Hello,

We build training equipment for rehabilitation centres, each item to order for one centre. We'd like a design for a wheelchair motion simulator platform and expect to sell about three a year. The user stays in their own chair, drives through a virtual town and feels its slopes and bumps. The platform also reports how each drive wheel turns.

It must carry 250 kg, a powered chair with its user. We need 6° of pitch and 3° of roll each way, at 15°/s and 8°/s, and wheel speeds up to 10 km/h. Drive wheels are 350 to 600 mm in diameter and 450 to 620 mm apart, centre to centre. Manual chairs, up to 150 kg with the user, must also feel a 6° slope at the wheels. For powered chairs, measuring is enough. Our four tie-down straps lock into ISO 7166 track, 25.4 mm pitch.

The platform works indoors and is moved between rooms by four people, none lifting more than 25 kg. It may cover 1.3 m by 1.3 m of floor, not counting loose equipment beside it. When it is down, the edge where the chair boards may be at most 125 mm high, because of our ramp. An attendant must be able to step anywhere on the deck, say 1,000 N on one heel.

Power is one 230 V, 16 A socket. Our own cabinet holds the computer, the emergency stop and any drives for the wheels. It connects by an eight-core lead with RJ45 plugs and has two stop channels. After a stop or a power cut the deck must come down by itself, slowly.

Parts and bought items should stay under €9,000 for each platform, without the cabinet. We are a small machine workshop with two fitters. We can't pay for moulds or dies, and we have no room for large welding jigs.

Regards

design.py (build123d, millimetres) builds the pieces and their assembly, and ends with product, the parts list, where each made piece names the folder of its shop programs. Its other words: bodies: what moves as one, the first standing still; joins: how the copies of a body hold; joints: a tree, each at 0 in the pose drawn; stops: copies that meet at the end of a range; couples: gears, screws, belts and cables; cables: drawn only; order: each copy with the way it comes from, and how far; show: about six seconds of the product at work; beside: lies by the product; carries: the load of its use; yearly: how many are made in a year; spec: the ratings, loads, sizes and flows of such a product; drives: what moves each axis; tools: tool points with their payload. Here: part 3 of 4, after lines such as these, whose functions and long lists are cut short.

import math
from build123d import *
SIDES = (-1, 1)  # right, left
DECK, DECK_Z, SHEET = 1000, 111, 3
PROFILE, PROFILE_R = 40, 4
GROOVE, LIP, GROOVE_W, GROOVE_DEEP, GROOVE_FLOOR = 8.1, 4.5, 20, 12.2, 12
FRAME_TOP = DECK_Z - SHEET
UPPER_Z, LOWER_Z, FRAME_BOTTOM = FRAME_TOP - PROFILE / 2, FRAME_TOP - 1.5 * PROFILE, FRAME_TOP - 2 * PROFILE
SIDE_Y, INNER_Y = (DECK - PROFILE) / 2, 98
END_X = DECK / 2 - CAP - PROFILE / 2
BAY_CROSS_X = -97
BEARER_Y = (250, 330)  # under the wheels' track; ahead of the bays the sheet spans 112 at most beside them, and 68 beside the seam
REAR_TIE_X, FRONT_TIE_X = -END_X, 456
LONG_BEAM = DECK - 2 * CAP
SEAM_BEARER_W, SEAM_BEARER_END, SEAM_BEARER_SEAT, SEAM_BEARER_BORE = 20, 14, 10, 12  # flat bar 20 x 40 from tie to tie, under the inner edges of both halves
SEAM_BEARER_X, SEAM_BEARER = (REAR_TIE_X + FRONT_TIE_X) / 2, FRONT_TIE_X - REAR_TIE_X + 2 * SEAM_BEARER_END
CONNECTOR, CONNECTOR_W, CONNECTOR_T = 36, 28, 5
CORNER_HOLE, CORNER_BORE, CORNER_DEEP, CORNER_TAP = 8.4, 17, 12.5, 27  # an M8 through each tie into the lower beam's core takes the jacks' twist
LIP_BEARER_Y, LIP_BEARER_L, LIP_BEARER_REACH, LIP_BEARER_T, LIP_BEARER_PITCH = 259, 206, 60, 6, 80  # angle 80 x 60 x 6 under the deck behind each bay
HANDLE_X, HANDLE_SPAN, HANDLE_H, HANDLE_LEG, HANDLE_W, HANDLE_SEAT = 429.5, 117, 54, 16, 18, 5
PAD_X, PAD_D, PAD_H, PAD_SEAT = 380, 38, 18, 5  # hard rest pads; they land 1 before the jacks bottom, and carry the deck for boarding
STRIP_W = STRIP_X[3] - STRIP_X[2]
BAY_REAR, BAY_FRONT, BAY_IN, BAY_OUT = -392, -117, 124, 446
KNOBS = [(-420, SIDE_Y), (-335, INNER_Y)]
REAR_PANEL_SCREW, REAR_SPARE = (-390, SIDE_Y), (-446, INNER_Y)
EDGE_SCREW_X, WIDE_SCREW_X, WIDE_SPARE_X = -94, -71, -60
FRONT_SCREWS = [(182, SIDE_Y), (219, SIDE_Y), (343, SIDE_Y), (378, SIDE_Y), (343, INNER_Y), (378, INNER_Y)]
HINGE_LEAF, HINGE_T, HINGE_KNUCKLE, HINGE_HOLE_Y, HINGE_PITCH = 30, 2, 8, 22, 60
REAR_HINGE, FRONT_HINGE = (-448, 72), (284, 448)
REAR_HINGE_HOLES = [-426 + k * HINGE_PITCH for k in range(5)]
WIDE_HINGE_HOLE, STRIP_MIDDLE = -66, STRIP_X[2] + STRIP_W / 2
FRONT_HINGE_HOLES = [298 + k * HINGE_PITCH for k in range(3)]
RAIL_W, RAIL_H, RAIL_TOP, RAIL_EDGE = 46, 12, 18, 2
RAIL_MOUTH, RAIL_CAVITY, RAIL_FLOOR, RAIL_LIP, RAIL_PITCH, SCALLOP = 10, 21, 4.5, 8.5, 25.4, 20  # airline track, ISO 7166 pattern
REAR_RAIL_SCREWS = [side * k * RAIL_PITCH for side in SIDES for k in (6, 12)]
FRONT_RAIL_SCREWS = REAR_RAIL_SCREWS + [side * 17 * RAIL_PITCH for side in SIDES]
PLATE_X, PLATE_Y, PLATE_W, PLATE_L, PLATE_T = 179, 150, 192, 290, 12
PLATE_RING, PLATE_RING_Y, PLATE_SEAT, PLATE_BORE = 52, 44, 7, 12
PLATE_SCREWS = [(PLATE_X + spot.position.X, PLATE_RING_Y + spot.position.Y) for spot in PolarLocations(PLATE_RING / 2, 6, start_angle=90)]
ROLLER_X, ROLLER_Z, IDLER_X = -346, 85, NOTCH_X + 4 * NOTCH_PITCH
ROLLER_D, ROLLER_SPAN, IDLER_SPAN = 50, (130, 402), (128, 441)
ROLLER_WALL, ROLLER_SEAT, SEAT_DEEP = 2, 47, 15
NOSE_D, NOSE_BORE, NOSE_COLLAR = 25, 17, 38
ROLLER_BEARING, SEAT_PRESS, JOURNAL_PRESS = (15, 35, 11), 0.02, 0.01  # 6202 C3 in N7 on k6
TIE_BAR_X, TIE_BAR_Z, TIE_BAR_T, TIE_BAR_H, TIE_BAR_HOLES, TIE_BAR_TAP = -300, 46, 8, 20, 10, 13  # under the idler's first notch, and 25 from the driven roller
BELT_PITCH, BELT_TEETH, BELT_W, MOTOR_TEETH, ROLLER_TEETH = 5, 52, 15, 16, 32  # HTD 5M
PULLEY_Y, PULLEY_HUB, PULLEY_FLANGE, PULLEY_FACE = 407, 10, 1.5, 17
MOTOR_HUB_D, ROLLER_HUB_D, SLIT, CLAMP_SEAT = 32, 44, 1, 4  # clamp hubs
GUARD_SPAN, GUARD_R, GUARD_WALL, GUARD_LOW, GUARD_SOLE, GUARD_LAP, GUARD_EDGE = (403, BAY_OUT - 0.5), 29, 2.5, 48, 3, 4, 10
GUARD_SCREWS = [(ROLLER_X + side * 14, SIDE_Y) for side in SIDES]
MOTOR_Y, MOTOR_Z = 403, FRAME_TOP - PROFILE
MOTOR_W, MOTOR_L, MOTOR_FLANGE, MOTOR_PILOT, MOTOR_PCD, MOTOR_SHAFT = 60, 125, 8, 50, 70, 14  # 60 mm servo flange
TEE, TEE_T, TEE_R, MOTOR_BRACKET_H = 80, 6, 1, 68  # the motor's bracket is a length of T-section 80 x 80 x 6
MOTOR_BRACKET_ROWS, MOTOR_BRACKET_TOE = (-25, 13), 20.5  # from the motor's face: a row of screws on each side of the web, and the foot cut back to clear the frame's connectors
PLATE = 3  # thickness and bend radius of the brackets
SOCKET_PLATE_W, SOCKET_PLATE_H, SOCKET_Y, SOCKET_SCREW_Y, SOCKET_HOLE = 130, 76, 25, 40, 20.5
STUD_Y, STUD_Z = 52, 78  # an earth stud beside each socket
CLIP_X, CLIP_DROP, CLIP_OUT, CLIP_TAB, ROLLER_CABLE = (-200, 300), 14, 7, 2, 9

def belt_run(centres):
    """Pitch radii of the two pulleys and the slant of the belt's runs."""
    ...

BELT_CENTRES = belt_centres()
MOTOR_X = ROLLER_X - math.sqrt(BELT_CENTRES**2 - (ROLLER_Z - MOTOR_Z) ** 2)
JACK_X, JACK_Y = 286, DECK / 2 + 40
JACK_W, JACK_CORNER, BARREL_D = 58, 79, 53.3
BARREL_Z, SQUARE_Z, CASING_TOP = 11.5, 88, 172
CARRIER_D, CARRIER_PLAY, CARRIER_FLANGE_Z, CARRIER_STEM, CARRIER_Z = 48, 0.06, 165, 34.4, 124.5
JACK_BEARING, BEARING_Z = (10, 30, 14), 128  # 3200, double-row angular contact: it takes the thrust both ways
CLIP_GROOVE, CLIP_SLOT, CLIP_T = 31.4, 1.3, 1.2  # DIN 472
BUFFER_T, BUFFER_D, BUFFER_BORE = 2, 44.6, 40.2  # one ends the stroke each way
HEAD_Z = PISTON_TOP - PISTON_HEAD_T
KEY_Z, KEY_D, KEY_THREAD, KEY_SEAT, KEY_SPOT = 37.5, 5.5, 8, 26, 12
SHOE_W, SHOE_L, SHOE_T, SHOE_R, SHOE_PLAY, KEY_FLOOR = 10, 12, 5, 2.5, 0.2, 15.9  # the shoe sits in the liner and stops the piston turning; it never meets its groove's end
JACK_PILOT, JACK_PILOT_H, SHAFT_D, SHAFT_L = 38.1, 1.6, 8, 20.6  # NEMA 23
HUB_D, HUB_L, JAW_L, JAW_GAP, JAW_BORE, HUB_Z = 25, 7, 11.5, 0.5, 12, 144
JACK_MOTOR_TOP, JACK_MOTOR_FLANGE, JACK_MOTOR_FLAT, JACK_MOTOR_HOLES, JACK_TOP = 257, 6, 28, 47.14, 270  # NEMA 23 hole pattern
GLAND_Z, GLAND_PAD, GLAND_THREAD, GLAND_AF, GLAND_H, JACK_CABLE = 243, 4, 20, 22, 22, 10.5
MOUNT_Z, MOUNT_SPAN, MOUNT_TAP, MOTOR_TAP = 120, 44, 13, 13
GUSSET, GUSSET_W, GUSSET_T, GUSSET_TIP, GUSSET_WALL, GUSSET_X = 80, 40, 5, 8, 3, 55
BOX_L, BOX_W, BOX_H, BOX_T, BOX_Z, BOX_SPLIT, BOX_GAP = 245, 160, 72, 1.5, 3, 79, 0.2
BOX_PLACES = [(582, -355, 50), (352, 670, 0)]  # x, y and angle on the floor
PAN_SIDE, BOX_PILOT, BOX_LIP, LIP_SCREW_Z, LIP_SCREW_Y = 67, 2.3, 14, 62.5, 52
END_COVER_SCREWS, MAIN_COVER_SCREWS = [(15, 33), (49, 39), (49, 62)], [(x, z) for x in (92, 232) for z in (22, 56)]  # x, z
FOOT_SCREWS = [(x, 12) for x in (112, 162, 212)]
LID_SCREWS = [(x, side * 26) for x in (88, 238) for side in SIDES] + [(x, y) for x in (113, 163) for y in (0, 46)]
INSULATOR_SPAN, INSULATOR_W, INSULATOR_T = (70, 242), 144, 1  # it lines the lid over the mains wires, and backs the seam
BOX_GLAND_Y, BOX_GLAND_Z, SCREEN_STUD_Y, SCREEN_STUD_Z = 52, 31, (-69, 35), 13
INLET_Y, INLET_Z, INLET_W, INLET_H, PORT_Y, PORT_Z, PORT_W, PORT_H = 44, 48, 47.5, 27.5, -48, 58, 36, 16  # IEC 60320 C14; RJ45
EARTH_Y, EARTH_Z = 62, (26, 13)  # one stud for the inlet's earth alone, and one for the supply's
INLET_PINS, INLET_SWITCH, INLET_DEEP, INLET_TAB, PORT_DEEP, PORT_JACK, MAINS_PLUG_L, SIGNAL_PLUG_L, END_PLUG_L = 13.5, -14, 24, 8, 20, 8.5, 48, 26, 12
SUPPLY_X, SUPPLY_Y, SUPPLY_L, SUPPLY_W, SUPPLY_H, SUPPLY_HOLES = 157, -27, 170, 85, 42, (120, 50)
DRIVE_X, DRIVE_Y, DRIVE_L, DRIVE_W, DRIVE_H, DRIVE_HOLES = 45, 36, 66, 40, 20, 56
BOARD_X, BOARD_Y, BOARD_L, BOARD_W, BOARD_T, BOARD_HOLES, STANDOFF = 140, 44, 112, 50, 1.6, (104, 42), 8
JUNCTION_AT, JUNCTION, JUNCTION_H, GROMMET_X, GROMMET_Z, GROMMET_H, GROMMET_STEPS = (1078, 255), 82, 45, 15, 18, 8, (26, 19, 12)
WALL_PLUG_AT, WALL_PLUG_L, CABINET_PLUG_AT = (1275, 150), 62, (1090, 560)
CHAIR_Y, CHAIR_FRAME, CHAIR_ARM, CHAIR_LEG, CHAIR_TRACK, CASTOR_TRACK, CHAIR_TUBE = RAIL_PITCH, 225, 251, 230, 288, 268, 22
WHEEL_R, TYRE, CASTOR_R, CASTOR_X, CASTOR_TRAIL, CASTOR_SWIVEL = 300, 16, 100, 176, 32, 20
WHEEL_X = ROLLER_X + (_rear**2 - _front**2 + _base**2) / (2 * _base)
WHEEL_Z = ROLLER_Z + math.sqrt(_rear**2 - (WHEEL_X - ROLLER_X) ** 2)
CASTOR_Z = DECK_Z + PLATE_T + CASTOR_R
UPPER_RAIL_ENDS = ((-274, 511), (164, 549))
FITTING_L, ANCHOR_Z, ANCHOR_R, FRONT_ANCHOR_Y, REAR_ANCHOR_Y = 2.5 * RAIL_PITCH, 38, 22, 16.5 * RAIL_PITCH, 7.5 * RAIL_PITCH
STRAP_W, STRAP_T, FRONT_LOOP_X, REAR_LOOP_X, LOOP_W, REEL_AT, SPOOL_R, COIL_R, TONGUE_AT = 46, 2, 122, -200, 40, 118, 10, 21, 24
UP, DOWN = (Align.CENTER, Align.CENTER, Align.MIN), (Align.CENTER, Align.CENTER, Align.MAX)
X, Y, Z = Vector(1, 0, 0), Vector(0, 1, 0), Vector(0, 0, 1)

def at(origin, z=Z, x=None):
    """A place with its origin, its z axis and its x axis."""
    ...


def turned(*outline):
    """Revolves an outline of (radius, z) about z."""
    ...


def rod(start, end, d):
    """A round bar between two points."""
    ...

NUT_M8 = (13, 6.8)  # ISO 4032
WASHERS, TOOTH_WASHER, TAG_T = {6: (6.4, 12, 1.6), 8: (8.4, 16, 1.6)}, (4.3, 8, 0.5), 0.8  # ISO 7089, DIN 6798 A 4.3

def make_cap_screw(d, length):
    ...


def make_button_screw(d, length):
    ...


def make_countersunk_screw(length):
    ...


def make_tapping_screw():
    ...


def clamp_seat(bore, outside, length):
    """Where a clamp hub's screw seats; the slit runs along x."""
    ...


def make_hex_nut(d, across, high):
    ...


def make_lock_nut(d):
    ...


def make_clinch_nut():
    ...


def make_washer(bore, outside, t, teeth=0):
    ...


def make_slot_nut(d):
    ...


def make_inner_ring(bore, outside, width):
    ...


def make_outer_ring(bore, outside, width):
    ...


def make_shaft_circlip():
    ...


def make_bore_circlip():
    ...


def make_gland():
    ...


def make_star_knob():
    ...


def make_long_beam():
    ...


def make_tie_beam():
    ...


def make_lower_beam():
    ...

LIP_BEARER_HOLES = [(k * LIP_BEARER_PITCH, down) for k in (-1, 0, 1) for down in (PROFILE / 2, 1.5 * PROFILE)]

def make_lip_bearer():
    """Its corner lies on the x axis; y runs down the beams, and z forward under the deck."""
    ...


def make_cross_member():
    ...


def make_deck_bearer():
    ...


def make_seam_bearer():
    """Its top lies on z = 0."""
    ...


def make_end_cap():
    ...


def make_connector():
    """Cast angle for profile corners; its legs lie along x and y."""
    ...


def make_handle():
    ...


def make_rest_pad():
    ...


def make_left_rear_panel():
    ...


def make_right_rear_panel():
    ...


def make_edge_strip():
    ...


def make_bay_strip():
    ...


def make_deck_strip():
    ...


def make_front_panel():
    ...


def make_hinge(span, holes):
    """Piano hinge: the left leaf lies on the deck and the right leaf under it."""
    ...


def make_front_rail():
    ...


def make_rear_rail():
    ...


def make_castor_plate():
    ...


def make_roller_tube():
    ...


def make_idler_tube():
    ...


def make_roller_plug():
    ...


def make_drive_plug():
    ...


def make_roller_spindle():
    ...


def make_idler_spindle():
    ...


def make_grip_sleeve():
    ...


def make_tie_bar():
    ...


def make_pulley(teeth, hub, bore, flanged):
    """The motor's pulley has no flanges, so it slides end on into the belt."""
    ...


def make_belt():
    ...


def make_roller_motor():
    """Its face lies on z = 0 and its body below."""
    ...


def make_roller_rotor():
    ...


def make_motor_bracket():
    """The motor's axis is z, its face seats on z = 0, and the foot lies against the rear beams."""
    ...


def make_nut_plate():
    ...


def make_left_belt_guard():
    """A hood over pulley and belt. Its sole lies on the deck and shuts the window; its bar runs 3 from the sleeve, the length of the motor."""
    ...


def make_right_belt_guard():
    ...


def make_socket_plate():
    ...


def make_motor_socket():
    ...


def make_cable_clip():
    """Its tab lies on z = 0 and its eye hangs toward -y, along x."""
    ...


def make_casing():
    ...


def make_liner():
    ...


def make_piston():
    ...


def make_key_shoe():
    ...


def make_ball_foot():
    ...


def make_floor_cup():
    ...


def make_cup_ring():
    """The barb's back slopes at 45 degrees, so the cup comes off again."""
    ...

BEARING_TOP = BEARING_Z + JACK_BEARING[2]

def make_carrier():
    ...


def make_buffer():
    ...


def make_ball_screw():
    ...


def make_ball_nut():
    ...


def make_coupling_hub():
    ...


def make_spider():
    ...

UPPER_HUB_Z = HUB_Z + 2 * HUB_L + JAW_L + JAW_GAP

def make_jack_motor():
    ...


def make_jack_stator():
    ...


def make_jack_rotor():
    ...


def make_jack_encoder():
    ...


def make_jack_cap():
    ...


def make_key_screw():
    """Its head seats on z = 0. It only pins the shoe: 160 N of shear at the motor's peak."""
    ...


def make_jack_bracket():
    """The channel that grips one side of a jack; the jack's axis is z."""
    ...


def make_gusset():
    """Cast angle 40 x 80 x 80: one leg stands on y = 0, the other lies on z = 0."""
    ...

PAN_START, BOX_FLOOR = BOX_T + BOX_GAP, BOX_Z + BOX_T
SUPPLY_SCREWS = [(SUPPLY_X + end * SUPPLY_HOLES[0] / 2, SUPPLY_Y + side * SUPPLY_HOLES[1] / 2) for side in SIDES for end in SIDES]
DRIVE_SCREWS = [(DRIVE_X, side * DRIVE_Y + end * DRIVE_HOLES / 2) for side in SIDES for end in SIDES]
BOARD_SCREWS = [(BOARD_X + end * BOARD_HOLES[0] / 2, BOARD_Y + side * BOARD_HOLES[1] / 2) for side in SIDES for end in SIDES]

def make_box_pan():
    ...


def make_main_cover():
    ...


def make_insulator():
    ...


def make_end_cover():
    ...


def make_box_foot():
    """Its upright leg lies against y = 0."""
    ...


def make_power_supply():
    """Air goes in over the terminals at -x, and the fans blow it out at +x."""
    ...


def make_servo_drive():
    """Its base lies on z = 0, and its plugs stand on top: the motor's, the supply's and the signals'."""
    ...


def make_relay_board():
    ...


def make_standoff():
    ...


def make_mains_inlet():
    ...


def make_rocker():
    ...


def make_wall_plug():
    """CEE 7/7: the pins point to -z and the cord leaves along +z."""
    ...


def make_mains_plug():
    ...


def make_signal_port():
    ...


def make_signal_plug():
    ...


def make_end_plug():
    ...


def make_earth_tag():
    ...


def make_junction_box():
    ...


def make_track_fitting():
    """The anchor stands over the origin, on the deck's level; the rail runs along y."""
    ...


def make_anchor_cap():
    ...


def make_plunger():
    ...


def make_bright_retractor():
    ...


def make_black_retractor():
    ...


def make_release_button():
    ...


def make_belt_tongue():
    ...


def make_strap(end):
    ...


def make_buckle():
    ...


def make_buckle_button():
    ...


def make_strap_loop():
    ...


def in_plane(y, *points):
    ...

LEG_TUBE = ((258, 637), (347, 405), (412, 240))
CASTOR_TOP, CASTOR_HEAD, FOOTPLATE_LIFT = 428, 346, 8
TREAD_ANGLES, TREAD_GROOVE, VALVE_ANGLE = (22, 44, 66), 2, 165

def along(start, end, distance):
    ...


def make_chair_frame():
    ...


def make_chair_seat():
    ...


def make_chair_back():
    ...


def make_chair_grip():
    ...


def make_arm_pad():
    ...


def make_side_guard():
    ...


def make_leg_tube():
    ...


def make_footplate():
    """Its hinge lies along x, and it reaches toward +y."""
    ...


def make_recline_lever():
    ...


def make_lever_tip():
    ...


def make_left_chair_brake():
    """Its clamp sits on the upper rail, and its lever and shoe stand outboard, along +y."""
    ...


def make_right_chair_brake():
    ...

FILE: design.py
def make_castor_fork():
    with BuildPart() as fork:
        with Locations((0, 0, CASTOR_HEAD - 12)):
            Cylinder(18, CASTOR_TOP - CASTOR_HEAD + 12, align=UP)
        fillet(fork.edges().sort_by(Axis.Z)[-1], 5)
        with BuildSketch(Plane.XZ) as cheek:
            Polygon((-22, CASTOR_HEAD - 8), (-26, CASTOR_Z + 60), (-CASTOR_TRAIL - 16, CASTOR_Z - 2), (-CASTOR_TRAIL + 4, CASTOR_Z - 20), (22, CASTOR_Z + 55), (22, CASTOR_HEAD - 8), align=None)
            fillet(cheek.vertices(), 6)
        extrude(amount=24, both=True)
        with Locations((0, 0, CASTOR_Z + CASTOR_R + 4)):
            Box(CASTOR_R * 2, 40, CASTOR_R * 2, align=DOWN, mode=Mode.SUBTRACT)
        with Locations(at((-CASTOR_TRAIL, 0, CASTOR_Z), Y)):
            Cylinder(6, 60)
    return fork.part


def make_tyre(outside, section, tread=()):
    with BuildPart() as tyre:
        with BuildSketch(Plane.XZ):
            with Locations((outside - section, 0)):
                Circle(section)
                for angle in [side * angle for angle in tread for side in SIDES]:
                    with PolarLocations(section, 1, start_angle=angle):
                        Rectangle(TREAD_GROOVE, TREAD_GROOVE, mode=Mode.SUBTRACT)
        revolve(axis=Axis.Z)
        Cylinder(outside - 1.5 * section, 3 * section, mode=Mode.SUBTRACT)
    return tyre.part


def make_castor_wheel():
    rim = CASTOR_R - 1.5 * (TYRE - 1)
    with BuildPart() as wheel:
        add(turned((rim - 14, -7), (rim, -13), (rim, 13), (rim - 14, 7)))
        with PolarLocations(rim / 2, 6):
            Box(rim - 14, 8, 10)
        Cylinder(16, 39.8)
        Cylinder(6.05, 40, mode=Mode.SUBTRACT)
    return wheel.part


def make_chair_wheel():
    """Rim, spokes, hub and push rim; z points outward."""
    rim = WHEEL_R - 1.5 * TYRE

    def polar(r, angle, z):
        return r * math.cos(math.radians(angle)), r * math.sin(math.radians(angle)), z

    with BuildPart() as wheel:
        add(turned((rim - 13, -6), (rim, -12), (rim, 12), (rim - 13, 6)))
        add(turned((6.05, -32), (28, -32), (28, -25), (17, -25), (17, 25), (28, 25), (28, 32), (6.05, 32)))
        with Locations((0, 0, 40)):
            Torus(rim - 22, 9)
        with PolarLocations(rim - 14, 6, start_angle=5):
            with Locations(Location((0, 0, 20), (0, -24, 0))):
                Box(3, 10, 38)
        add(rod(polar(rim - 10, VALVE_ANGLE, 0), polar(rim - 42, VALVE_ANGLE, 0), 8))  # valve
        add([rod(polar(24, 10 * k + (55 if k % 4 < 2 else -55), (28.5 + (k % 4 // 2 - 0.5) * 3.8) * (-1) ** k), polar(rim - 9, 10 * k, 0), 2) for k in range(36)])
    return wheel.part


def make_chair_axle():
    with BuildPart() as axle:
        add(turned((0, CHAIR_FRAME + 12 - CHAIR_TRACK), (14, CHAIR_FRAME + 12 - CHAIR_TRACK), (14, -32.1), (6, -32.1), (6, 32.1), (13, 32.1), (13, 37), (0, 37)))
    return axle.part


# ---- Where every copy goes

PLACES = {}


def put(piece, place):
    """Places a copy and gives its name."""
    PLACES.setdefault(piece, []).append(place)
    return f"{piece}-{len(PLACES[piece])}"


def copies(piece, shape):
    return [place * shape for place in PLACES[piece]]


def step(names, way=Z, travel=40):
    return {"put": [names] if isinstance(names, str) else list(names), "from": list(way), "travel": travel}


def turn_in(names, *moves):
    """A step of several straight moves, from the place outward."""
    return {"put": [names] if isinstance(names, str) else list(names), "path": [list(move) for move in moves]}


def first(*names):
    return {"put": list(names)}


def group(name, *steps):
    return {"group": name, "steps": list(steps)}


BEAMS, SLOT_NUTS, JOINS = {}, {}, []
BODIES = {"floor": [], "deck": []}


def put_beam(key, piece, middle, way):
    BEAMS[key] = (put(piece, at(middle, Z, way)), way)
    SLOT_NUTS[key] = []


def slot_screw(key, point, normal, grip, screw, nut="Slot nut M6", tail=1):
    """A screw through a clamped piece into a nut in a beam's slot; point lies on the beam's face."""
    SLOT_NUTS[key].append(put(nut, at(Vector(point) - normal * LIP, normal, BEAMS[key][1] * tail)))
    return put(screw, at(Vector(point) + normal * grip, normal))


def connector(corner, key, way, other_key, other_way):
    """The steps that fit an angle connector; way and other_way run from the corner along the two beams."""
    corner = Vector(corner)
    angle = put("Angle connector", at(corner, way.cross(other_way), way))
    steps = [step(angle, (way + other_way).normalized(), 30)]
    for beam_key, along_beam, normal in ((key, way, other_way), (other_key, other_way, way)):
        screw = slot_screw(beam_key, corner + along_beam * PROFILE / 2, normal, CONNECTOR_T, "Button screw M6x16")
        steps.append(turn_in(screw, normal * PROFILE, Z * (PROFILE if corner.Z == UPPER_Z else -PROFILE)))
    return steps

def frame_steps():
    half = PROFILE / 2
    put_beam("rear tie", "Tie beam", (REAR_TIE_X, 0, LOWER_Z), Y)
    put_beam("front tie", "Tie beam", (FRONT_TIE_X, 0, LOWER_Z), -Y)
    steps = [first("@rear tie"), step("@front tie")]
    for side, hand in zip(SIDES, ("right", "left")):
        out = side * Y
        inner, upper, lower = (f"{hand} {name}" for name in ("inner beam", "side beam", "lower beam"))
        rear, bay, front = (f"{hand} {name} cross member" for name in ("rear", "bay", "front"))
        put_beam(inner, "Long beam", (0, side * INNER_Y, UPPER_Z), X)
        put_beam(upper, "Long beam", (0, side * SIDE_Y, UPPER_Z), X)
        put_beam(lower, "Lower beam", ((REAR_TIE_X + FRONT_TIE_X) / 2, side * SIDE_Y, LOWER_Z), X)
        crosses = ((rear, -END_X, X), (bay, BAY_CROSS_X, X), (front, END_X, -X))
        ties = (("rear tie", REAR_TIE_X + half, X), ("front tie", FRONT_TIE_X - half, -X))
        steps.append(step("@" + inner))
        for tie, x, way in ties:
            steps += connector((x, side * INNER_Y, FRAME_TOP - PROFILE), inner, way, tie, -Z)
        for key, x, way in crosses:
            put_beam(key, "Cross member", (x, side * (INNER_Y + SIDE_Y) / 2, UPPER_Z), Y)
            steps += [step("@" + key), *connector((x + way.X * half, side * (INNER_Y + half), UPPER_Z), inner, way, key, out)]
        for bearer, y, away in zip((f"{hand} inner bearer", f"{hand} outer bearer"), BEARER_Y, SIDES):
            put_beam(bearer, "Deck bearer", ((BAY_CROSS_X + END_X) / 2, side * y, UPPER_Z), X)
            steps.append(step("@" + bearer))
            for key, x, way in crosses[1:]:
                steps += connector((x + way.X * half, side * (y + away * half), UPPER_Z), bearer, way, key, away * out)
        steps.append(step("@" + lower, out))
        for tie, x, way in ties:
            seat = Vector(x, side * SIDE_Y, LOWER_Z) - way * (PROFILE - CORNER_DEEP)
            steps += [step(put("Washer M8", at(seat, -way)), -way, 20), step(put("Cap screw M8x50", at(seat - way * WASHERS[8][2], -way)), -way, 70),
                      *connector((x, side * (SIDE_Y - half), LOWER_Z), lower, way, tie, -out)]
        for end in SIDES:
            pad = (end * PAD_X, side * SIDE_Y, FRAME_BOTTOM)
            steps += [step(put("Rest pad", at(pad)), -Z), step(slot_screw(lower, pad, -Z, PAD_SEAT, "Button screw M6x16"), -Z, 35)]
        lip = Vector(REAR_TIE_X + half, side * LIP_BEARER_Y, FRAME_TOP)
        steps += [step(put("Lip bearer", at(lip, X, -Y)), X),
                  step([slot_screw(rear if down < PROFILE else "rear tie", lip + (0, y, -down), X, LIP_BEARER_T, "Button screw M6x16") for y, down in LIP_BEARER_HOLES], X, 70)]
        steps.append(step("@" + upper))
        for key, x, way in crosses:
            steps += connector((x + way.X * half, side * (SIDE_Y - half), UPPER_Z), upper, way, key, -out)
    steps += [step(put("Seam bearer", Pos(SEAM_BEARER_X, 0, FRAME_TOP))),
              step([slot_screw(tie, (x, 0, FRAME_TOP - PROFILE), Z, SEAM_BEARER_SEAT, "Button screw M6x20") for tie, x in (("rear tie", REAR_TIE_X), ("front tie", FRONT_TIE_X))], Z, 55)]
    for key, (name, way) in BEAMS.items():
        piece, number = name.split("-")
        if piece in ("Long beam", "Tie beam"):
            for end in SIDES:
                cap = put("Grey end cap" if key == "rear tie" else "End cap", at(PLACES[piece][int(number) - 1].position + way * end * LONG_BEAM / 2, way * end, Z))
                JOINS.append([cap, name, "press"])
                steps.append(step(cap, way * end, 15))
    return steps


def roller_group(name, x, side, span, tube, spindle_piece, outer_plug):
    """A roller built aside. The outer plug goes warm over its bearing and the inner bearing is pressed on by its inner ring, so no force passes the balls."""
    out, place = side * Y, at((x, 0, ROLLER_Z), side * Y, X)
    shaft, shell = put(spindle_piece, place), put(tube, place)
    ends, turning = [], [shell]
    for y, way, plug_piece in ((span[1] - SEAT_DEEP, out, outer_plug), (span[0] + SEAT_DEEP, -out, "Roller plug")):
        seat = at((x, side * y, ROLLER_Z), way, X)
        inner, outer, plug = put("Roller bearing inner", seat), put("Roller bearing outer", seat), put(plug_piece, seat)
        JOINS.extend([[inner, shaft, "press"], [outer, plug, "press"], [plug, shell, "glue"]])
        ends.append(([inner, outer], plug))
        turning += [outer, plug]
    (bearing, plug), (last_bearing, last_plug) = ends
    return group(name, first(shaft), step(bearing, out, 70), step(plug, out, 70), step(shell, -out, 340),
                 group(f"{name} end", first(last_plug), step(last_bearing, out, 15)), step(f"@{name} end", -out, 40)), shaft, turning


def earth_stud(fit, inside, wall):
    """The steps that fit an earth stud through a wall: screw, toothed washer, tag and lock nut. Each stud takes one tag, and each tag one wire."""
    way = Plane(inside).z_dir
    stack = (("Tooth washer", 0), ("Earth tag", TOOTH_WASHER[2]), ("Lock nut M4", TOOTH_WASHER[2] + TAG_T))
    return [step(fit("Button screw M4x10", inside * at((0, 0, -wall), -Z)), -way, 14), *[step(fit(piece, inside * Pos(0, 0, z)), way, 12) for piece, z in stack]]


def clamp_hub(piece, place, shaft, sizes, screw):
    """Places a clamp hub on its shaft. Gives hub and screw, and the group that they go in as."""
    seat = place * clamp_seat(*sizes)
    hub, bolt = put(piece, place), put(screw, seat)
    JOINS.append([hub, shaft, "clamp"])
    return [hub, bolt], group(f"{hub} with screw", first(hub), step(bolt, Plane(seat).z_dir, 25))


ROLLER_DRIVES = {}


def roller_steps(side, hand):
    out = side * Y
    small, large, slant = belt_run(BELT_CENTRES)
    toward = Vector(ROLLER_X - MOTOR_X, 0, ROLLER_Z - MOTOR_Z).normalized()
    run = BELT_CENTRES * math.cos(slant)

    def pulley_place(x, z, y, turn):
        return at((x, side * y, z), out, toward) * Rot(0, 0, math.degrees(math.pi / 2 - slant + turn))

    face = at((MOTOR_X, side * MOTOR_Y, MOTOR_Z), out, X)
    bracket, case = put("Motor bracket", face), put("Roller motor", face)
    rotor = put("Roller rotor", face)
    pinion, with_screw = clamp_hub("Motor pulley", pulley_place(MOTOR_X, MOTOR_Z, PULLEY_Y, BELT_PITCH / 2 / small), rotor, (MOTOR_SHAFT, MOTOR_HUB_D, PULLEY_HUB - SLIT), "Cap screw M4x12")
    BODIES[f"{hand} roller rotor"] = [rotor, *pinion]
    bolts = [face * Pos(u * MOTOR_PCD / 8**0.5, v * MOTOR_PCD / 8**0.5) for u in SIDES for v in SIDES]
    wall = [(key, (REAR_TIE_X + PROFILE / 2, side * (MOTOR_Y + row), z)) for row in MOTOR_BRACKET_ROWS for key, z in (("rear tie", LOWER_Z), (f"{hand} rear cross member", UPPER_Z))]
    steps = [step(bracket, X), step([slot_screw(key, point, X, TEE_T, "Button screw M6x16", tail=-side) for key, point in wall], X, 20)]
    # The motor comes last, from below: its pulley slides into the hanging belt, the motor is drawn back, and a long key along its corners tightens the four screws.
    motor_steps = [step(put("Nut plate", face * Pos(0, 0, TEE_T)), -Z, 80),
                   group(f"{hand} roller motor", first(case, rotor), with_screw, step("@" + with_screw["group"], out)), turn_in(f"@{hand} roller motor", -out * 40, -Z * 80),
                   *[turn_in(put("Cap screw M5x20", bolt * at((0, 0, -MOTOR_FLANGE), -Z)), -out * 150, -Z * 80) for bolt in bolts]]

    panel = put(f"{hand.capitalize()} rear panel", Pos(0, 0, FRAME_TOP))
    bar = put("Tie bar", at((TIE_BAR_X, side * (BAY_IN + BAY_OUT) / 2, TIE_BAR_Z), Z, Y))
    bar_screws = [step([put("Button screw M4x12", at((TIE_BAR_X, side * y, TIE_BAR_Z + v * TIE_BAR_HOLES / 2), way)) for v in SIDES], way, 15) for y, way in ((BAY_IN - SHEET, -out), (BAY_OUT + SHEET, out))]
    panel_steps = [group(f"{hand} bay", first(panel), step(bar, -Z), *bar_screws), step(f"@{hand} bay", Z, 60)]

    place = pulley_place(ROLLER_X, ROLLER_Z, PULLEY_Y, -((BELT_PITCH / 2 - run) % BELT_PITCH) / large)
    driven, shaft, turning = roller_group(f"{hand} roller", ROLLER_X, side, ROLLER_SPAN, "Roller tube", "Roller spindle", "Drive plug")
    sleeve = put("Grip sleeve", at((ROLLER_X, 0, ROLLER_Z), out, X))
    wheel, with_screw = clamp_hub("Roller pulley", place, turning[2], (NOSE_D, ROLLER_HUB_D, PULLEY_HUB - SLIT), "Cap screw M4x12")
    driven["steps"] += [step(sleeve, -out, 260), with_screw, step("@" + with_screw["group"], out, 50)]
    BODIES[f"{hand} roller"] = [*turning, sleeve, *wheel]
    idler, idler_shaft, BODIES[f"{hand} idler"] = roller_group(f"{hand} idler", IDLER_X, side, IDLER_SPAN, "Idler tube", "Idler spindle", "Roller plug")
    JOINS.extend([[sleeve, turning[0], "glue"], [shaft, panel, "rests"], [idler_shaft, panel, "rests"]])  # the spindles' flats lie in the notches
    belt = put("Belt", at((MOTOR_X, side * (PULLEY_Y + PULLEY_HUB + PULLEY_FLANGE + PULLEY_FACE / 2), MOTOR_Z), out, toward))
    ROLLER_DRIVES[hand] = dict(case=case, rotor=rotor, pinion=pinion[0], wheel=wheel[0], belt=belt)
    heads = [Vector(x, side * y, FRAME_TOP) for x, y in GUARD_SCREWS]
    return steps, panel_steps, [
        driven, step(f"@{hand} roller", Z, 70), idler, step(f"@{hand} idler", Z, 70),
        {"put": [belt], "in_place": "wound"},  # it is looped loosely on the roller's pulley before that drops in
        *motor_steps,
        step(put(f"{hand.capitalize()} belt guard", Location()), Z, 75), step([put("Washer M6", at(head + Z * (SHEET + GUARD_SOLE))) for head in heads], Z, 10),
        step([slot_screw(f"{hand} side beam", head, Z, SHEET + GUARD_SOLE + WASHERS[6][2], "Button screw M6x16") for head in heads], Z, 20)]


def deck_steps(side, hand):
    """The steps that lay one half's flat panels, and those that screw the half down."""
    def lay(piece, x=0):
        return put(piece, at((x, 0, FRAME_TOP if side > 0 else DECK_Z), side * Z, X))

    def screw(x, y, kind="Button screw M6x12", nut="Slot nut M6", tail=1, grip=SHEET):
        return slot_screw(f"{hand} {'side' if y == SIDE_Y else 'inner'} beam", (x, side * y, FRAME_TOP), Z, grip, kind, nut, tail)

    strips = [lay("Edge strip"), lay("Bay strip"), lay("Deck strip", STRIP_MIDDLE), lay("Deck strip", STRIP_MIDDLE + STRIP_W)]
    front, nuts = lay("Front panel"), [put("Clinch nut M6", at((x, side * y, FRAME_TOP), -Z)) for x, y in PLATE_SCREWS]
    JOINS.extend([nut, front, "press"] for nut in nuts)
    places = [REAR_PANEL_SCREW, *[(x, y) for x in (EDGE_SCREW_X, WIDE_SCREW_X, STRIP_MIDDLE, STRIP_MIDDLE + STRIP_W) for y in (INNER_Y, SIDE_Y)], *FRONT_SCREWS]
    plate = put("Castor plate", at((PLATE_X, side * PLATE_Y, DECK_Z), Z, side * X))
    return [step(strips), group(f"{hand} front panel", first(front), step(nuts, -Z, 10)), step(f"@{hand} front panel")], [
        step([screw(*place) for place in places], Z, 20), step([put("Washer M8", Pos(x, side * y, DECK_Z)) for x, y in KNOBS], Z, 10),
        step([screw(*place, "Star knob", "Slot nut M8", tail=-1, grip=SHEET + WASHERS[8][2]) for place in KNOBS], Z, 20),
        step(plate), step([put("Button screw M6x16", Pos(x, side * y, DECK_Z + PLATE_SEAT)) for x, y in PLATE_SCREWS], Z, 30)]


def fitting_steps():
    """Hinge screws, rails, sockets and handles."""
    heads = [Vector(x, side * HINGE_HOLE_Y, DECK_Z + HINGE_T * (side > 0)) for x in REAR_HINGE_HOLES + [WIDE_HINGE_HOLE, STRIP_MIDDLE] + FRONT_HINGE_HOLES for side in SIDES]
    steps = [step([put("Button screw M4x12", at(head)) for head in heads], Z, 14), step([put("Lock nut M4", at(head - Z * (SHEET + HINGE_T), -Z)) for head in heads], -Z, 8)]
    for end, x, screws in (("rear", -END_X, REAR_RAIL_SCREWS), ("front", END_X, FRONT_RAIL_SCREWS)):
        steps.append(step(put(f"{end.capitalize()} rail", at((x, 0, DECK_Z), Z, Y))))
        steps.append(step([slot_screw(f"{'left' if y > 0 else 'right'} {end} cross member", (x, y, FRAME_TOP), Z, SHEET + RAIL_FLOOR, "Countersunk screw M6x16") for y in screws], Z, 30))
    plate = put("Socket plate", at((FRONT_TIE_X + PROFILE / 2, 0, FRAME_TOP - PROFILE), X, Y))
    sockets = [at((FRONT_TIE_X + PROFILE / 2 + PLATE, side * SOCKET_Y, UPPER_Z), X, Y) for side in SIDES]
    steps += [group("sockets", first(plate), step([put("Motor socket", s) for s in sockets], X, 55), step([put("Locknut M20", s * at((0, 0, -PLATE), -Z, X)) for s in sockets], -X, 50),
                    *[s for side in SIDES for s in earth_stud(put, at((FRONT_TIE_X + PROFILE / 2, side * STUD_Y, STUD_Z), -X, Y), PLATE)]), step("@sockets", X, 80),
              step([slot_screw("front tie", (FRONT_TIE_X + PROFILE / 2, side * SOCKET_SCREW_Y, LOWER_Z), X, PLATE, "Button screw M6x12") for side in SIDES], X, 20)]
    for side, hand in zip(SIDES, ("right", "left")):
        out = side * Y
        steps += [step([put("Handle", at((end * HANDLE_X, side * DECK / 2, UPPER_Z), out, X)) for end in SIDES], out),
                  step([slot_screw(f"{hand} side beam", (end * (HANDLE_X + leg * HANDLE_SPAN / 2), side * DECK / 2, UPPER_Z), out, HANDLE_SEAT, "Button screw M6x16", tail=-end * leg) for end in SIDES for leg in SIDES], out, 70)]
    return steps


def clip_steps(side, hand):
    points = [(x, side * (INNER_Y - PROFILE / 2), UPPER_Z) for x in CLIP_X]
    return [step([put("Cable clip", at(point, -side * Y, side * X)) for point in points], -side * Y, 20),
            step([slot_screw(f"{hand} inner beam", point, -side * Y, CLIP_TAB, "Button screw M6x12") for point in points], -side * Y, 20)]


JACKS = {f"{end} {hand} jack": (x * JACK_X, y * JACK_Y) for y, hand in zip(SIDES, ("right", "left")) for x, end in zip(SIDES, ("rear", "front"))}
JACK_PARTS = {}


def jack_steps(name):
    x, y = JACKS[name]
    side, hand = (1, "left") if y > 0 else (-1, "right")
    out, upright, facing = side * Y, Pos(x, y), at((x, y, 0), Z, -side * X)  # the key screw faces the frame
    casing, liner, piston, nut = (put(piece, facing) for piece in ("Casing", "Liner", "Piston", "Ball nut"))
    carrier, screw, foot, cup, ring = (put(piece, upright) for piece in ("Bearing carrier", "Ball screw", "Ball foot", "Floor cup", "Cup ring"))
    motor = [put(piece, upright) for piece in ("Jack motor", "Jack rotor", "Jack stator", "Jack encoder", "Jack cap")]
    inner, outer = (put(f"Jack bearing {part}", Pos(x, y, BEARING_Z)) for part in ("inner", "outer"))
    bore_clip, shaft_clip = put("Bore circlip", Pos(x, y, BEARING_Z - CLIP_T)), put("Shaft circlip", Pos(x, y, BEARING_TOP))
    upper_buffer, lower_buffer = (put("Buffer", Pos(x, y, z - BUFFER_T)) for z in (CARRIER_FLANGE_Z, HEAD_Z))
    spider = put("Coupling spider", Pos(x, y, HUB_Z + HUB_L))
    (lower_hub, lower_group), (upper_hub, upper_group) = (clamp_hub("Coupling hub", place, shaft, (SHAFT_D, HUB_D, HUB_L), "Cap screw M3x10")
                                                          for place, shaft in ((Pos(x, y, HUB_Z), screw), (at((x, y, UPPER_HUB_Z), -Z, Y), motor[1])))
    shoe, key = put("Key shoe", facing * at((0, KEY_FLOOR + SHOE_PLAY, KEY_Z), Y, X)), put("Key screw", facing * at((0, KEY_SEAT, KEY_Z), Y))
    JOINS.extend([[liner, casing, "press"], [outer, carrier, "press"], [inner, screw, "press"], [upper_buffer, carrier, "glue"], [lower_buffer, piston, "glue"], [foot, piston, "press"], [cup, ring, "snap"]])
    steps = [first(casing), group(f"{name} liner", first(liner), step(shoe, -out, 15)), step(f"@{name} liner", Z, 160), step(key, -out, 15),
             group(f"{name} carrier", first(carrier), step([inner, outer], -Z, 20), step(bore_clip, -Z, 10), step(upper_buffer, -Z, 45)),
             # The foot, with the cup's ring on its neck, is pressed into the bare piston: the piston's head stands on the anvil, and a cupped ram takes the ball.
             group(f"{name} foot", first(foot), step(ring, Z, 25)), group(f"{name} piston", first(piston), step(f"@{name} foot", -Z, 15), step(lower_buffer, -Z, 150)),
             group(f"{name} cartridge", first(screw, nut), step(f"@{name} piston", -Z, 140), step(f"@{name} carrier"), step(shaft_clip),
                   lower_group, step("@" + lower_group["group"]), step(spider)),
             step(f"@{name} cartridge", Z, 175),
             group(f"{name} motor", first(*motor), upper_group, step("@" + upper_group["group"], -Z, 25)), step(f"@{name} motor", Z, 25),
             step([put("Cap screw M4x16", Pos(x + u * JACK_MOTOR_HOLES / 2, y + v * JACK_MOTOR_HOLES / 2, CASING_TOP + JACK_MOTOR_FLANGE)) for u in SIDES for v in SIDES], Z, 20),
             step(put("Gland", at((x - JACK_W / 2 - GLAND_PAD, y, GLAND_Z), -X)), -X, 12),
             step(cup, -Z, 25)]  # it is snapped on by hand, with the piston run out and a fork behind the ring
    frame_screws = []
    for end in SIDES:
        middle = x + end * GUSSET_X
        bolts = [(middle, y + v * PROFILE / 2) for v in SIDES]
        steps += [step(put("Jack bracket", at((x, y, 0), Z, end * X)), end * X, 20),
                  step([put("Cap screw M6x12", at((x + end * (JACK_W / 2 + PLATE), y + v * MOUNT_SPAN / 2, MOUNT_Z), end * X)) for v in SIDES], end * X, 15),
                  step(put("Gusset", at((middle, side * DECK / 2, FRAME_BOTTOM), Z, side * X)), end * X),
                  step([put("Button screw M8x16", at((*bolt, FRAME_BOTTOM - PLATE), -Z)) for bolt in bolts], -Z, 22),  # only their low heads hang over the floor cables
                  step([put("Nut M8", Pos(*bolt, FRAME_BOTTOM + GUSSET_T)) for bolt in bolts], Z, 70)]  # low enough for the frame's screws to pass over them
        frame_screws += [slot_screw(f"{hand} {layer} beam", (middle, side * DECK / 2, z), out, GUSSET_T, "Cap screw M8x16", "Slot nut M8", -end) for layer, z in (("side", UPPER_Z), ("lower", LOWER_Z))]
    BODIES[f"{name} piston"] = [piston, nut, foot, lower_buffer]
    BODIES[f"{name} screw"] = [screw, inner, shaft_clip, spider, motor[1], *lower_hub, *upper_hub]
    BODIES.setdefault(f"{name} cup" if JACK_PARTS else "floor", []).extend([cup, ring])
    JACK_PARTS[name] = dict(case=motor[0], rotor=motor[1], screw=screw, nut=nut, retracted=[piston, upper_buffer], extended=[lower_buffer, liner])
    return [group(name, *steps), step("@" + name, out, 90), step(frame_screws, out, 70)]


def box_place(k):
    x, y, angle = BOX_PLACES[k]
    return Pos(x, y) * Rot(0, 0, angle)


BOARD_TOP, PORT_JACKS = BOX_FLOOR + STANDOFF + BOARD_T, dict(cabinet=PORT_JACK, onward=-PORT_JACK)


def box_steps(k):
    """Everything that has a wire stands in the pan, so the covers lift off freely."""
    place, names = box_place(k), []
    plane = Plane(place)
    along_box, across = plane.x_dir, plane.y_dir

    def fit_at(piece, where):
        names.append(put(piece, where))
        return names[-1]

    def fit(piece, local=Location()):
        return fit_at(piece, place * local)

    def from_below(screw, points):
        return step([fit(screw, at((*point, BOX_Z), -Z)) for point in points], -Z, 10)

    pan, under = fit("Box pan"), BOX_H - BOX_T - INSULATOR_T
    inlet_place, port_place = at((BOX_L, INLET_Y, INLET_Z), X, -Y), at((BOX_L, PORT_Y, PORT_Z), X, Y)
    inlet, rocker, port = fit("Mains inlet", inlet_place), fit("Rocker", inlet_place), fit("Signal port", port_place)
    mains_plug, signal_plugs = fit("Mains plug", inlet_place * Pos(INLET_PINS, 0)), [fit(piece, port_place * Pos(y, 0)) for piece, y in zip(("Signal plug", "Signal plug" if k else "End plug"), PORT_JACKS.values())]
    JOINS.extend([[inlet, pan, "snap"], [port, pan, "snap"], [mains_plug, inlet, "press"], *[[plug, port, "press"] for plug in signal_plugs]])  # the plugs hold by their contacts and latch
    lid = group(f"lid {k + 1}", first(fit("Main cover")), step(fit("Insulator", Pos(0, 0, under)), -Z, 75),
                step([fit("Button screw M3x8", Pos(*point, BOX_H)) for point in LID_SCREWS], Z, 10), step([fit("Lock nut M3", at((*point, under), -Z)) for point in LID_SCREWS], -Z, 10))
    steps = [first(pan), *[s for y in SCREEN_STUD_Y for s in earth_stud(fit_at, place * at((PAN_START + BOX_T, y, SCREEN_STUD_Z), X, Z), BOX_T)],
             *[s for z in EARTH_Z for s in earth_stud(fit_at, place * at((BOX_L - BOX_T, EARTH_Y, z), -X, Z), BOX_T)],
             step([fit("Gland", at((PAN_START, side * BOX_GLAND_Y, BOX_GLAND_Z), -X)) for side in SIDES], -along_box, 12),
             step([fit("Locknut M20", at((PAN_START + BOX_T, side * BOX_GLAND_Y, BOX_GLAND_Z), X, Y)) for side in SIDES], along_box, 8),
             step([fit("Standoff", Pos(*point, BOX_FLOOR)) for point in BOARD_SCREWS], Z, 70), from_below("Button screw M3x5", BOARD_SCREWS),
             step(fit("Relay board", Pos(BOARD_X, BOARD_Y, BOX_FLOOR + STANDOFF)), Z, 70), step([fit("Button screw M3x5", Pos(*point, BOARD_TOP)) for point in BOARD_SCREWS], Z, 60),
             step(fit("Power supply", Pos(SUPPLY_X, SUPPLY_Y, BOX_FLOOR)), Z, 70), from_below("Button screw M4x5", SUPPLY_SCREWS),
             step([fit("Servo drive", at((DRIVE_X, side * DRIVE_Y, BOX_FLOOR), Z, side * X)) for side in SIDES], Z, 70), from_below("Button screw M3x5", DRIVE_SCREWS),
             step([inlet, rocker], along_box, 40), step(port, along_box, 30), lid, step(f"@lid {k + 1}", Z, 75), step(fit("End cover"), Z, 75),
             step([fit("Tapping screw", at((0, side * LIP_SCREW_Y, LIP_SCREW_Z), -X)) for side in SIDES], -along_box, 12)]
    for side in SIDES:
        heads = [(x, side * (BOX_W / 2 + t), z) for screws, t in ((END_COVER_SCREWS + MAIN_COVER_SCREWS, 0), (FOOT_SCREWS, BOX_T)) for x, z in screws]
        steps += [step(fit("Box foot", at(((BOX_L + BOX_SPLIT) / 2, side * BOX_W / 2, 0), Z, side * X)), side * across, 10), step([fit("Tapping screw", at(head, side * Y)) for head in heads], side * across, 12)]
    BODIES["floor"] += names
    return [group(f"drive box {k + 1}", *steps, step([mains_plug, *signal_plugs], along_box, 20)), step(f"@drive box {k + 1}")]


def chair_steps():
    middle = Pos(0, CHAIR_Y)
    names = [put(piece, middle) for piece in ("Chair frame", "Chair seat", "Chair back")]
    _, top, bottom = in_plane(0, *LEG_TUBE)
    hinge = along(top, bottom, 132)
    hinge_way = (Vector(515, 0, 306) - hinge).normalized()
    for side, hand in zip(SIDES, ("right", "left")):
        names += [put(piece, middle * Pos(0, side * y)) for piece, y in (("Chair grip", CHAIR_FRAME), ("Recline lever", CHAIR_FRAME), ("Lever tip", CHAIR_FRAME), ("Arm pad", CHAIR_ARM), ("Side guard", CHAIR_ARM), ("Leg tube", CHAIR_LEG))]
        names.append(put("Footplate", middle * at(hinge + hinge_way * 60 + Y * side * CHAIR_LEG, hinge_way.cross(-side * Y), hinge_way) * Rot(-side * FOOTPLATE_LIFT, 0, 0)))
        names.append(put(f"{hand.capitalize()} chair brake", middle * Pos(0, side * CHAIR_FRAME)))
        fork = middle * Pos(CASTOR_X, side * CASTOR_TRACK) * Rot(0, 0, CASTOR_SWIVEL)
        names += [put("Castor fork", fork)] + [put(piece, fork * at((-CASTOR_TRAIL, 0, CASTOR_Z), Y)) for piece in ("Castor wheel", "Castor tyre")]
        axle = middle * at((WHEEL_X, side * CHAIR_TRACK, WHEEL_Z), side * Y, X)
        BODIES[f"{hand} chair wheel"] = [put("Chair wheel", axle), put("Chair tyre", axle)]
        names += [put("Chair axle", axle), *BODIES[f"{hand} chair wheel"]]
    JOINS.extend([[f"Castor tyre-{k}", f"Castor plate-{k}", "rests"] for k in (1, 2)])
    return [step(names, Z, 200)]


def strap_line(end, side):
    """A tie-down's anchor on its rail, and the point of the chair's frame that its strap pulls on."""
    anchor = Vector(end * END_X, CHAIR_Y + side * (FRONT_ANCHOR_Y if end > 0 else REAR_ANCHOR_Y), DECK_Z + ANCHOR_Z)
    start, finish = in_plane(CHAIR_Y + side * CHAIR_FRAME, *UPPER_RAIL_ENDS)
    return anchor, along(start, finish, (FRONT_LOOP_X if end > 0 else REAR_LOOP_X) - start[0]), Vector(finish) - Vector(start)


def strap_pull(end, side):
    anchor, loop, _ = strap_line(end, side)
    return loop + Y * side * end * (CHAIR_TUBE / 2 + STRAP_T + 1) - anchor


def tie_down_steps(end, side):
    anchor, loop_at, tube_way = strap_line(end, side)
    pull = strap_pull(end, side)
    way = pull.normalized()
    normal = (way * way.Y - Y).normalized()
    foot, line = Pos(anchor.X, anchor.Y, DECK_Z), at(anchor, normal, way)
    unit = [put("Track fitting", foot), put("Anchor cap", foot)]
    plunger = put("Plunger", foot * Pos(0, -FITTING_L))
    unit += [put("Bright retractor" if end > 0 else "Black retractor", line), put("Release button", line)]
    if end > 0:
        stowed = line * Rot(0, 0, 4) * Rot(0, -32, 0)  # the lap belt's retractor
        unit += [put("Black retractor", stowed), put("Lap belt", stowed), put("Belt tongue", stowed)]
    buckle = line * Pos(pull.length - (115 if end > 0 else 220))
    strap = [put("Front strap" if end > 0 else "Rear strap", line), put("Buckle", buckle), put("Buckle button", buckle)]
    loop = put("Strap loop", at(loop_at, tube_way))
    JOINS.extend([[unit[0], f"{'Front' if end > 0 else 'Rear'} rail-1", "rests"], [strap[0], loop, "sew"]])  # the fitting is caught under the track's lips and locked by its plunger, and the strap is sewn to its loop
    return [turn_in(unit + strap, Y * side * end * RAIL_PITCH / 2, Z * RAIL_H, (side * Y if end > 0 else -X) * 350), step(plunger, Z, 15), {"put": [loop], "in_place": "tied"}]


def lay_out():
    """Places every copy, and gives the order of assembly."""
    steps = frame_steps()
    right, left = (roller_steps(side, hand) for side, hand in zip(SIDES, ("right", "left")))
    right_deck, left_deck = (deck_steps(side, hand) for side, hand in zip(SIDES, ("right", "left")))
    hinges = step([put("Rear hinge", Pos(0, 0, FRAME_TOP)), put("Front hinge", Pos(0, 0, FRAME_TOP))])
    steps += right[0] + left[0] + clip_steps(-1, "right") + clip_steps(1, "left") + left[1] + left_deck[0] + [hinges] + right[1] + right_deck[0]
    steps += right_deck[1] + left_deck[1] + right[2] + left[2] + fitting_steps()
    for name in JACKS:
        steps += jack_steps(name)
    steps += box_steps(0) + box_steps(1)
    loose = [put("Junction box", Pos(*JUNCTION_AT)), put("Wall plug", at((*WALL_PLUG_AT, 19.75), Y, X)), put("Signal plug", at((*CABINET_PLUG_AT, 4.02), -X, Y))]
    BODIES["floor"] += loose
    steps += [step(loose)] + chair_steps() + [s for end in SIDES for side in SIDES for s in tie_down_steps(end, side)]
    loaded = [group(key, first(name), step(SLOT_NUTS[key], way, DECK)) for key, (name, way) in BEAMS.items()]
    listed = {name for names in BODIES.values() for name in names}
    BODIES["deck"] = [name for piece, places in PLACES.items() for k in range(len(places)) if (name := f"{piece}-{k + 1}") not in listed]
    return loaded + steps


ORDER = lay_out()

if __name__ == "__main__":
    assembly = Compound(children=[
        *copies("Long beam", make_long_beam()),  # Long beam
        *copies("Tie beam", make_tie_beam()),  # Tie beam
        *copies("Lower beam", make_lower_beam()),  # Lower beam
        *copies("Cross member", make_cross_member()),  # Cross member
        *copies("Deck bearer", make_deck_bearer()),  # Deck bearer
        *copies("Seam bearer", make_seam_bearer()),  # Seam bearer
        *copies("Lip bearer", make_lip_bearer()),  # Lip bearer
        *copies("End cap", make_end_cap()),  # End cap
        *copies("Grey end cap", make_end_cap()),  # Grey end cap
        *copies("Angle connector", make_connector()),  # Angle connector
        *copies("Handle", make_handle()),  # Handle
        *copies("Rest pad", make_rest_pad()),  # Rest pad
        *copies("Left rear panel", make_left_rear_panel()),  # Left rear panel
        *copies("Right rear panel", make_right_rear_panel()),  # Right rear panel
        *copies("Edge strip", make_edge_strip()),  # Edge strip
        *copies("Bay strip", make_bay_strip()),  # Bay strip
        *copies("Deck strip", make_deck_strip()),  # Deck strip
        *copies("Front panel", make_front_panel()),  # Front panel
        *copies("Rear hinge", make_hinge(REAR_HINGE, REAR_HINGE_HOLES + [WIDE_HINGE_HOLE, STRIP_MIDDLE])),  # Rear hinge
        *copies("Front hinge", make_hinge(FRONT_HINGE, FRONT_HINGE_HOLES)),  # Front hinge
        *copies("Front rail", make_front_rail()),  # Front rail

        *copies("Rear rail", make_rear_rail()),  # Rear rail
        *copies("Castor plate", make_castor_plate()),  # Castor plate
        *copies("Star knob", make_star_knob()),  # Star knob
        *copies("Roller tube", make_roller_tube()),  # Roller tube
        *copies("Idler tube", make_idler_tube()),  # Idler tube
        *copies("Roller plug", make_roller_plug()),  # Roller plug
        *copies("Drive plug", make_drive_plug()),  # Drive plug
        *copies("Roller spindle", make_roller_spindle()),  # Roller spindle
        *copies("Idler spindle", make_idler_spindle()),  # Idler spindle
        *copies("Grip sleeve", make_grip_sleeve()),  # Grip sleeve
        *copies("Roller bearing inner", make_inner_ring(*ROLLER_BEARING)),  # Roller bearing inner
        *copies("Roller bearing outer", make_outer_ring(*ROLLER_BEARING)),  # Roller bearing outer
        *copies("Tie bar", make_tie_bar()),  # Tie bar
        *copies("Motor bracket", make_motor_bracket()),  # Motor bracket
        *copies("Nut plate", make_nut_plate()),  # Nut plate
        *copies("Roller motor", make_roller_motor()),  # Roller motor
        *copies("Roller rotor", make_roller_rotor()),  # Roller rotor
        *copies("Motor pulley", make_pulley(MOTOR_TEETH, MOTOR_HUB_D, MOTOR_SHAFT, False)),  # Motor pulley
        *copies("Roller pulley", make_pulley(ROLLER_TEETH, ROLLER_HUB_D, NOSE_D, True)),  # Roller pulley
        *copies("Belt", make_belt()),  # Belt
        *copies("Left belt guard", make_left_belt_guard()),  # Left belt guard
        *copies("Right belt guard", make_right_belt_guard()),  # Right belt guard
        *copies("Socket plate", make_socket_plate()),  # Socket plate
        *copies("Motor socket", make_motor_socket()),  # Motor socket
        *copies("Cable clip", make_cable_clip()),  # Cable clip
        *copies("Casing", make_casing()),  # Casing
        *copies("Liner", make_liner()),  # Liner
        *copies("Piston", make_piston()),  # Piston
        *copies("Key shoe", make_key_shoe()),  # Key shoe
        *copies("Ball foot", make_ball_foot()),  # Ball foot
        *copies("Floor cup", make_floor_cup()),  # Floor cup
        *copies("Cup ring", make_cup_ring()),  # Cup ring
        *copies("Bearing carrier", make_carrier()),  # Bearing carrier
        *copies("Buffer", make_buffer()),  # Buffer
        *copies("Ball screw", make_ball_screw()),  # Ball screw
        *copies("Ball nut", make_ball_nut()),  # Ball nut
        *copies("Jack bearing inner", make_inner_ring(*JACK_BEARING)),  # Jack bearing inner
        *copies("Jack bearing outer", make_outer_ring(*JACK_BEARING)),  # Jack bearing outer
        *copies("Bore circlip", make_bore_circlip()),  # Bore circlip
        *copies("Shaft circlip", make_shaft_circlip()),  # Shaft circlip
        *copies("Coupling hub", make_coupling_hub()),  # Coupling hub
        *copies("Coupling spider", make_spider()),  # Coupling spider
        *copies("Jack motor", make_jack_motor()),  # Jack motor
        *copies("Jack stator", make_jack_stator()),  # Jack stator
        *copies("Jack rotor", make_jack_rotor()),  # Jack rotor
        *copies("Jack encoder", make_jack_encoder()),  # Jack encoder
        *copies("Jack cap", make_jack_cap()),  # Jack cap
        *copies("Key screw", make_key_screw()),  # Key screw
        *copies("Gland", make_gland()),  # Gland
        *copies("Jack bracket", make_jack_bracket()),  # Jack bracket
        *copies("Gusset", make_gusset()),  # Gusset
        *copies("Box pan", make_box_pan()),  # Box pan
        *copies("Main cover", make_main_cover()),  # Main cover
        *copies("Insulator", make_insulator()),  # Insulator
        *copies("End cover", make_end_cover()),  # End cover
        *copies("Box foot", make_box_foot()),  # Box foot
        *copies("Power supply", make_power_supply()),  # Power supply
        *copies("Servo drive", make_servo_drive()),  # Servo drive
        *copies("Relay board", make_relay_board()),  # Relay board
        *copies("Standoff", make_standoff()),  # Standoff
        *copies("Mains inlet", make_mains_inlet()),  # Mains inlet
        *copies("Rocker", make_rocker()),  # Rocker
        *copies("Wall plug", make_wall_plug()),  # Wall plug
        *copies("Mains plug", make_mains_plug()),  # Mains plug
        *copies("Signal port", make_signal_port()),  # Signal port
        *copies("Signal plug", make_signal_plug()),  # Signal plug
        *copies("End plug", make_end_plug()),  # End plug
        *copies("Earth tag", make_earth_tag()),  # Earth tag
        *copies("Junction box", make_junction_box()),  # Junction box
        *copies("Slot nut M6", make_slot_nut(6)),  # Slot nut M6
        *copies("Slot nut M8", make_slot_nut(8)),  # Slot nut M8
        *copies("Cap screw M3x10", make_cap_screw(3, 10)),  # Cap screw M3x10
        *copies("Cap screw M4x12", make_cap_screw(4, 12)),  # Cap screw M4x12
        *copies("Cap screw M4x16", make_cap_screw(4, 16)),  # Cap screw M4x16
        *copies("Cap screw M5x20", make_cap_screw(5, 20)),  # Cap screw M5x20
        *copies("Cap screw M6x12", make_cap_screw(6, 12)),  # Cap screw M6x12
        *copies("Cap screw M8x16", make_cap_screw(8, 16)),  # Cap screw M8x16
        *copies("Cap screw M8x50", make_cap_screw(8, 50)),  # Cap screw M8x50
        *copies("Button screw M3x5", make_button_screw(3, 5)),  # Button screw M3x5
        *copies("Button screw M3x8", make_button_screw(3, 8)),  # Button screw M3x8
        *copies("Button screw M4x5", make_button_screw(4, 5)),  # Button screw M4x5
        *copies("Button screw M4x10", make_button_screw(4, 10)),  # Button screw M4x10
        *copies("Button screw M4x12", make_button_screw(4, 12)),  # Button screw M4x12
        *copies("Button screw M6x12", make_button_screw(6, 12)),  # Button screw M6x12
        *copies("Button screw M6x16", make_button_screw(6, 16)),  # Button screw M6x16
        *copies("Button screw M6x20", make_button_screw(6, 20)),  # Button screw M6x20
        *copies("Button screw M8x16", make_button_screw(8, 16)),  # Button screw M8x16
        *copies("Countersunk screw M6x16", make_countersunk_screw(16)),  # Countersunk screw M6x16
        *copies("Tapping screw", make_tapping_screw()),  # Tapping screw
        *copies("Lock nut M3", make_lock_nut(3)),  # Lock nut M3
        *copies("Lock nut M4", make_lock_nut(4)),  # Lock nut M4
        *copies("Clinch nut M6", make_clinch_nut()),  # Clinch nut M6
        *copies("Nut M8", make_hex_nut(8, *NUT_M8)),  # Nut M8
        *copies("Washer M6", make_washer(*WASHERS[6])),  # Washer M6
        *copies("Washer M8", make_washer(*WASHERS[8])),  # Washer M8
        *copies("Tooth washer", make_washer(*TOOTH_WASHER, 11)),  # Tooth washer
        *copies("Locknut M20", make_hex_nut(GLAND_THREAD, 24, 3)),  # Locknut M20
        *copies("Track fitting", make_track_fitting()),  # Track fitting
        *copies("Anchor cap", make_anchor_cap()),  # Anchor cap
        *copies("Plunger", make_plunger()),  # Plunger
        *copies("Bright retractor", make_bright_retractor()),  # Bright retractor
        *copies("Black retractor", make_black_retractor()),  # Black retractor
        *copies("Release button", make_release_button()),  # Release button
        *copies("Lap belt", make_strap(REEL_AT + TONGUE_AT)),  # Lap belt
        *copies("Belt tongue", make_belt_tongue()),  # Belt tongue
        *copies("Front strap", make_strap(strap_pull(1, 1).length)),  # Front strap
        *copies("Rear strap", make_strap(strap_pull(-1, 1).length)),  # Rear strap
        *copies("Buckle", make_buckle()),  # Buckle
        *copies("Buckle button", make_buckle_button()),  # Buckle button
        *copies("Strap loop", make_strap_loop()),  # Strap loop
        *copies("Chair frame", make_chair_frame()),  # Chair frame
        *copies("Chair seat", make_chair_seat()),  # Chair seat
        *copies("Chair back", make_chair_back()),  # Chair back
        *copies("Chair grip", make_chair_grip()),  # Chair grip
        *copies("Recline lever", make_recline_lever()),  # Recline lever
        *copies("Lever tip", make_lever_tip()),  # Lever tip
        *copies("Arm pad", make_arm_pad()),  # Arm pad
        *copies("Side guard", make_side_guard()),  # Side guard
        *copies("Leg tube", make_leg_tube()),  # Leg tube
        *copies("Footplate", make_footplate()),  # Footplate
        *copies("Left chair brake", make_left_chair_brake()),  # Left chair brake
        *copies("Right chair brake", make_right_chair_brake()),  # Right chair brake
        *copies("Castor fork", make_castor_fork()),  # Castor fork
        *copies("Castor wheel", make_castor_wheel()),  # Castor wheel
        *copies("Castor tyre", make_tyre(CASTOR_R, TYRE - 1)),  # Castor tyre
        *copies("Chair wheel", make_chair_wheel()),  # Chair wheel
        *copies("Chair tyre", make_tyre(WHEEL_R, TYRE, TREAD_ANGLES)),  # Chair tyre
        *copies("Chair axle", make_chair_axle()),  # Chair axle
    ])


def made(piece, material, finish):
    return {piece: {"folder": piece.lower().replace(" ", "_"), "material": material, "finish": finish}}


def bought(name, material, finish, grams, **more):
    return {"bought": name, "material": material, "finish": finish, "grams": grams, **more}


def thread(male, d, pitch, start, end):
    return {"male": male, "d": d, "pitch": pitch, "from": list(start), "to": list(end)}


def chair_piece(material, finish, grams):
    return bought("folding manual wheelchair, 24 inch wheels", material, finish, grams, prop=True)


def clamp_tap(bore, outside, length, d, pitch):
    x, _, z = clamp_seat(bore, outside, length).position
    return [thread(False, d, pitch, (x, -SLIT / 2, z), (x, -round(math.sqrt(outside**2 / 4 - x**2), 1), z))]


DECK_PAINT, BLACK_PAINT = "#c4ccd6 paint", "#17171a paint"
JACK_MOTOR = "brushless servo motor NEMA 23, pilot 38.1, shaft 8 x 20.6, 48 V, 1.2 N m rated at 8 A, 2.7 N m peak at 18 A, 1500 rpm, with encoder"
ROLLER_MOTOR = "brushless servo motor, 60 mm flange, 400 W, 1.27 N m rated, 3.8 N m peak, 3000 rpm, with encoder"
BALL_SCREW, COUPLING = "ball screw 12 x 4 with M20 x 1 nose nut, ends machined", "backlash-free jaw coupling 25 x 26, compact clamp hubs, bores 8, 5 N m"
THRUST_BEARING = "double-row angular contact ball bearing 3200-2RS, 10 x 30 x 14, C 7.6 kN, C0 4.3 kN"
TIE_DOWN = "wheelchair tie-down: retractor, 46 mm strap, buckle and airline track fitting"
INLET = "mains inlet module IEC 60320 C14 with 8 A slow fuse and two-pole switch, 250 V 10 A, snap-in"

PIECES = {
    **{k: v for piece in ("Long beam", "Tie beam", "Lower beam", "Cross member", "Deck bearer", "Front rail", "Rear rail") for k, v in made(piece, "aluminium 6063-T6", "aluminium").items()},
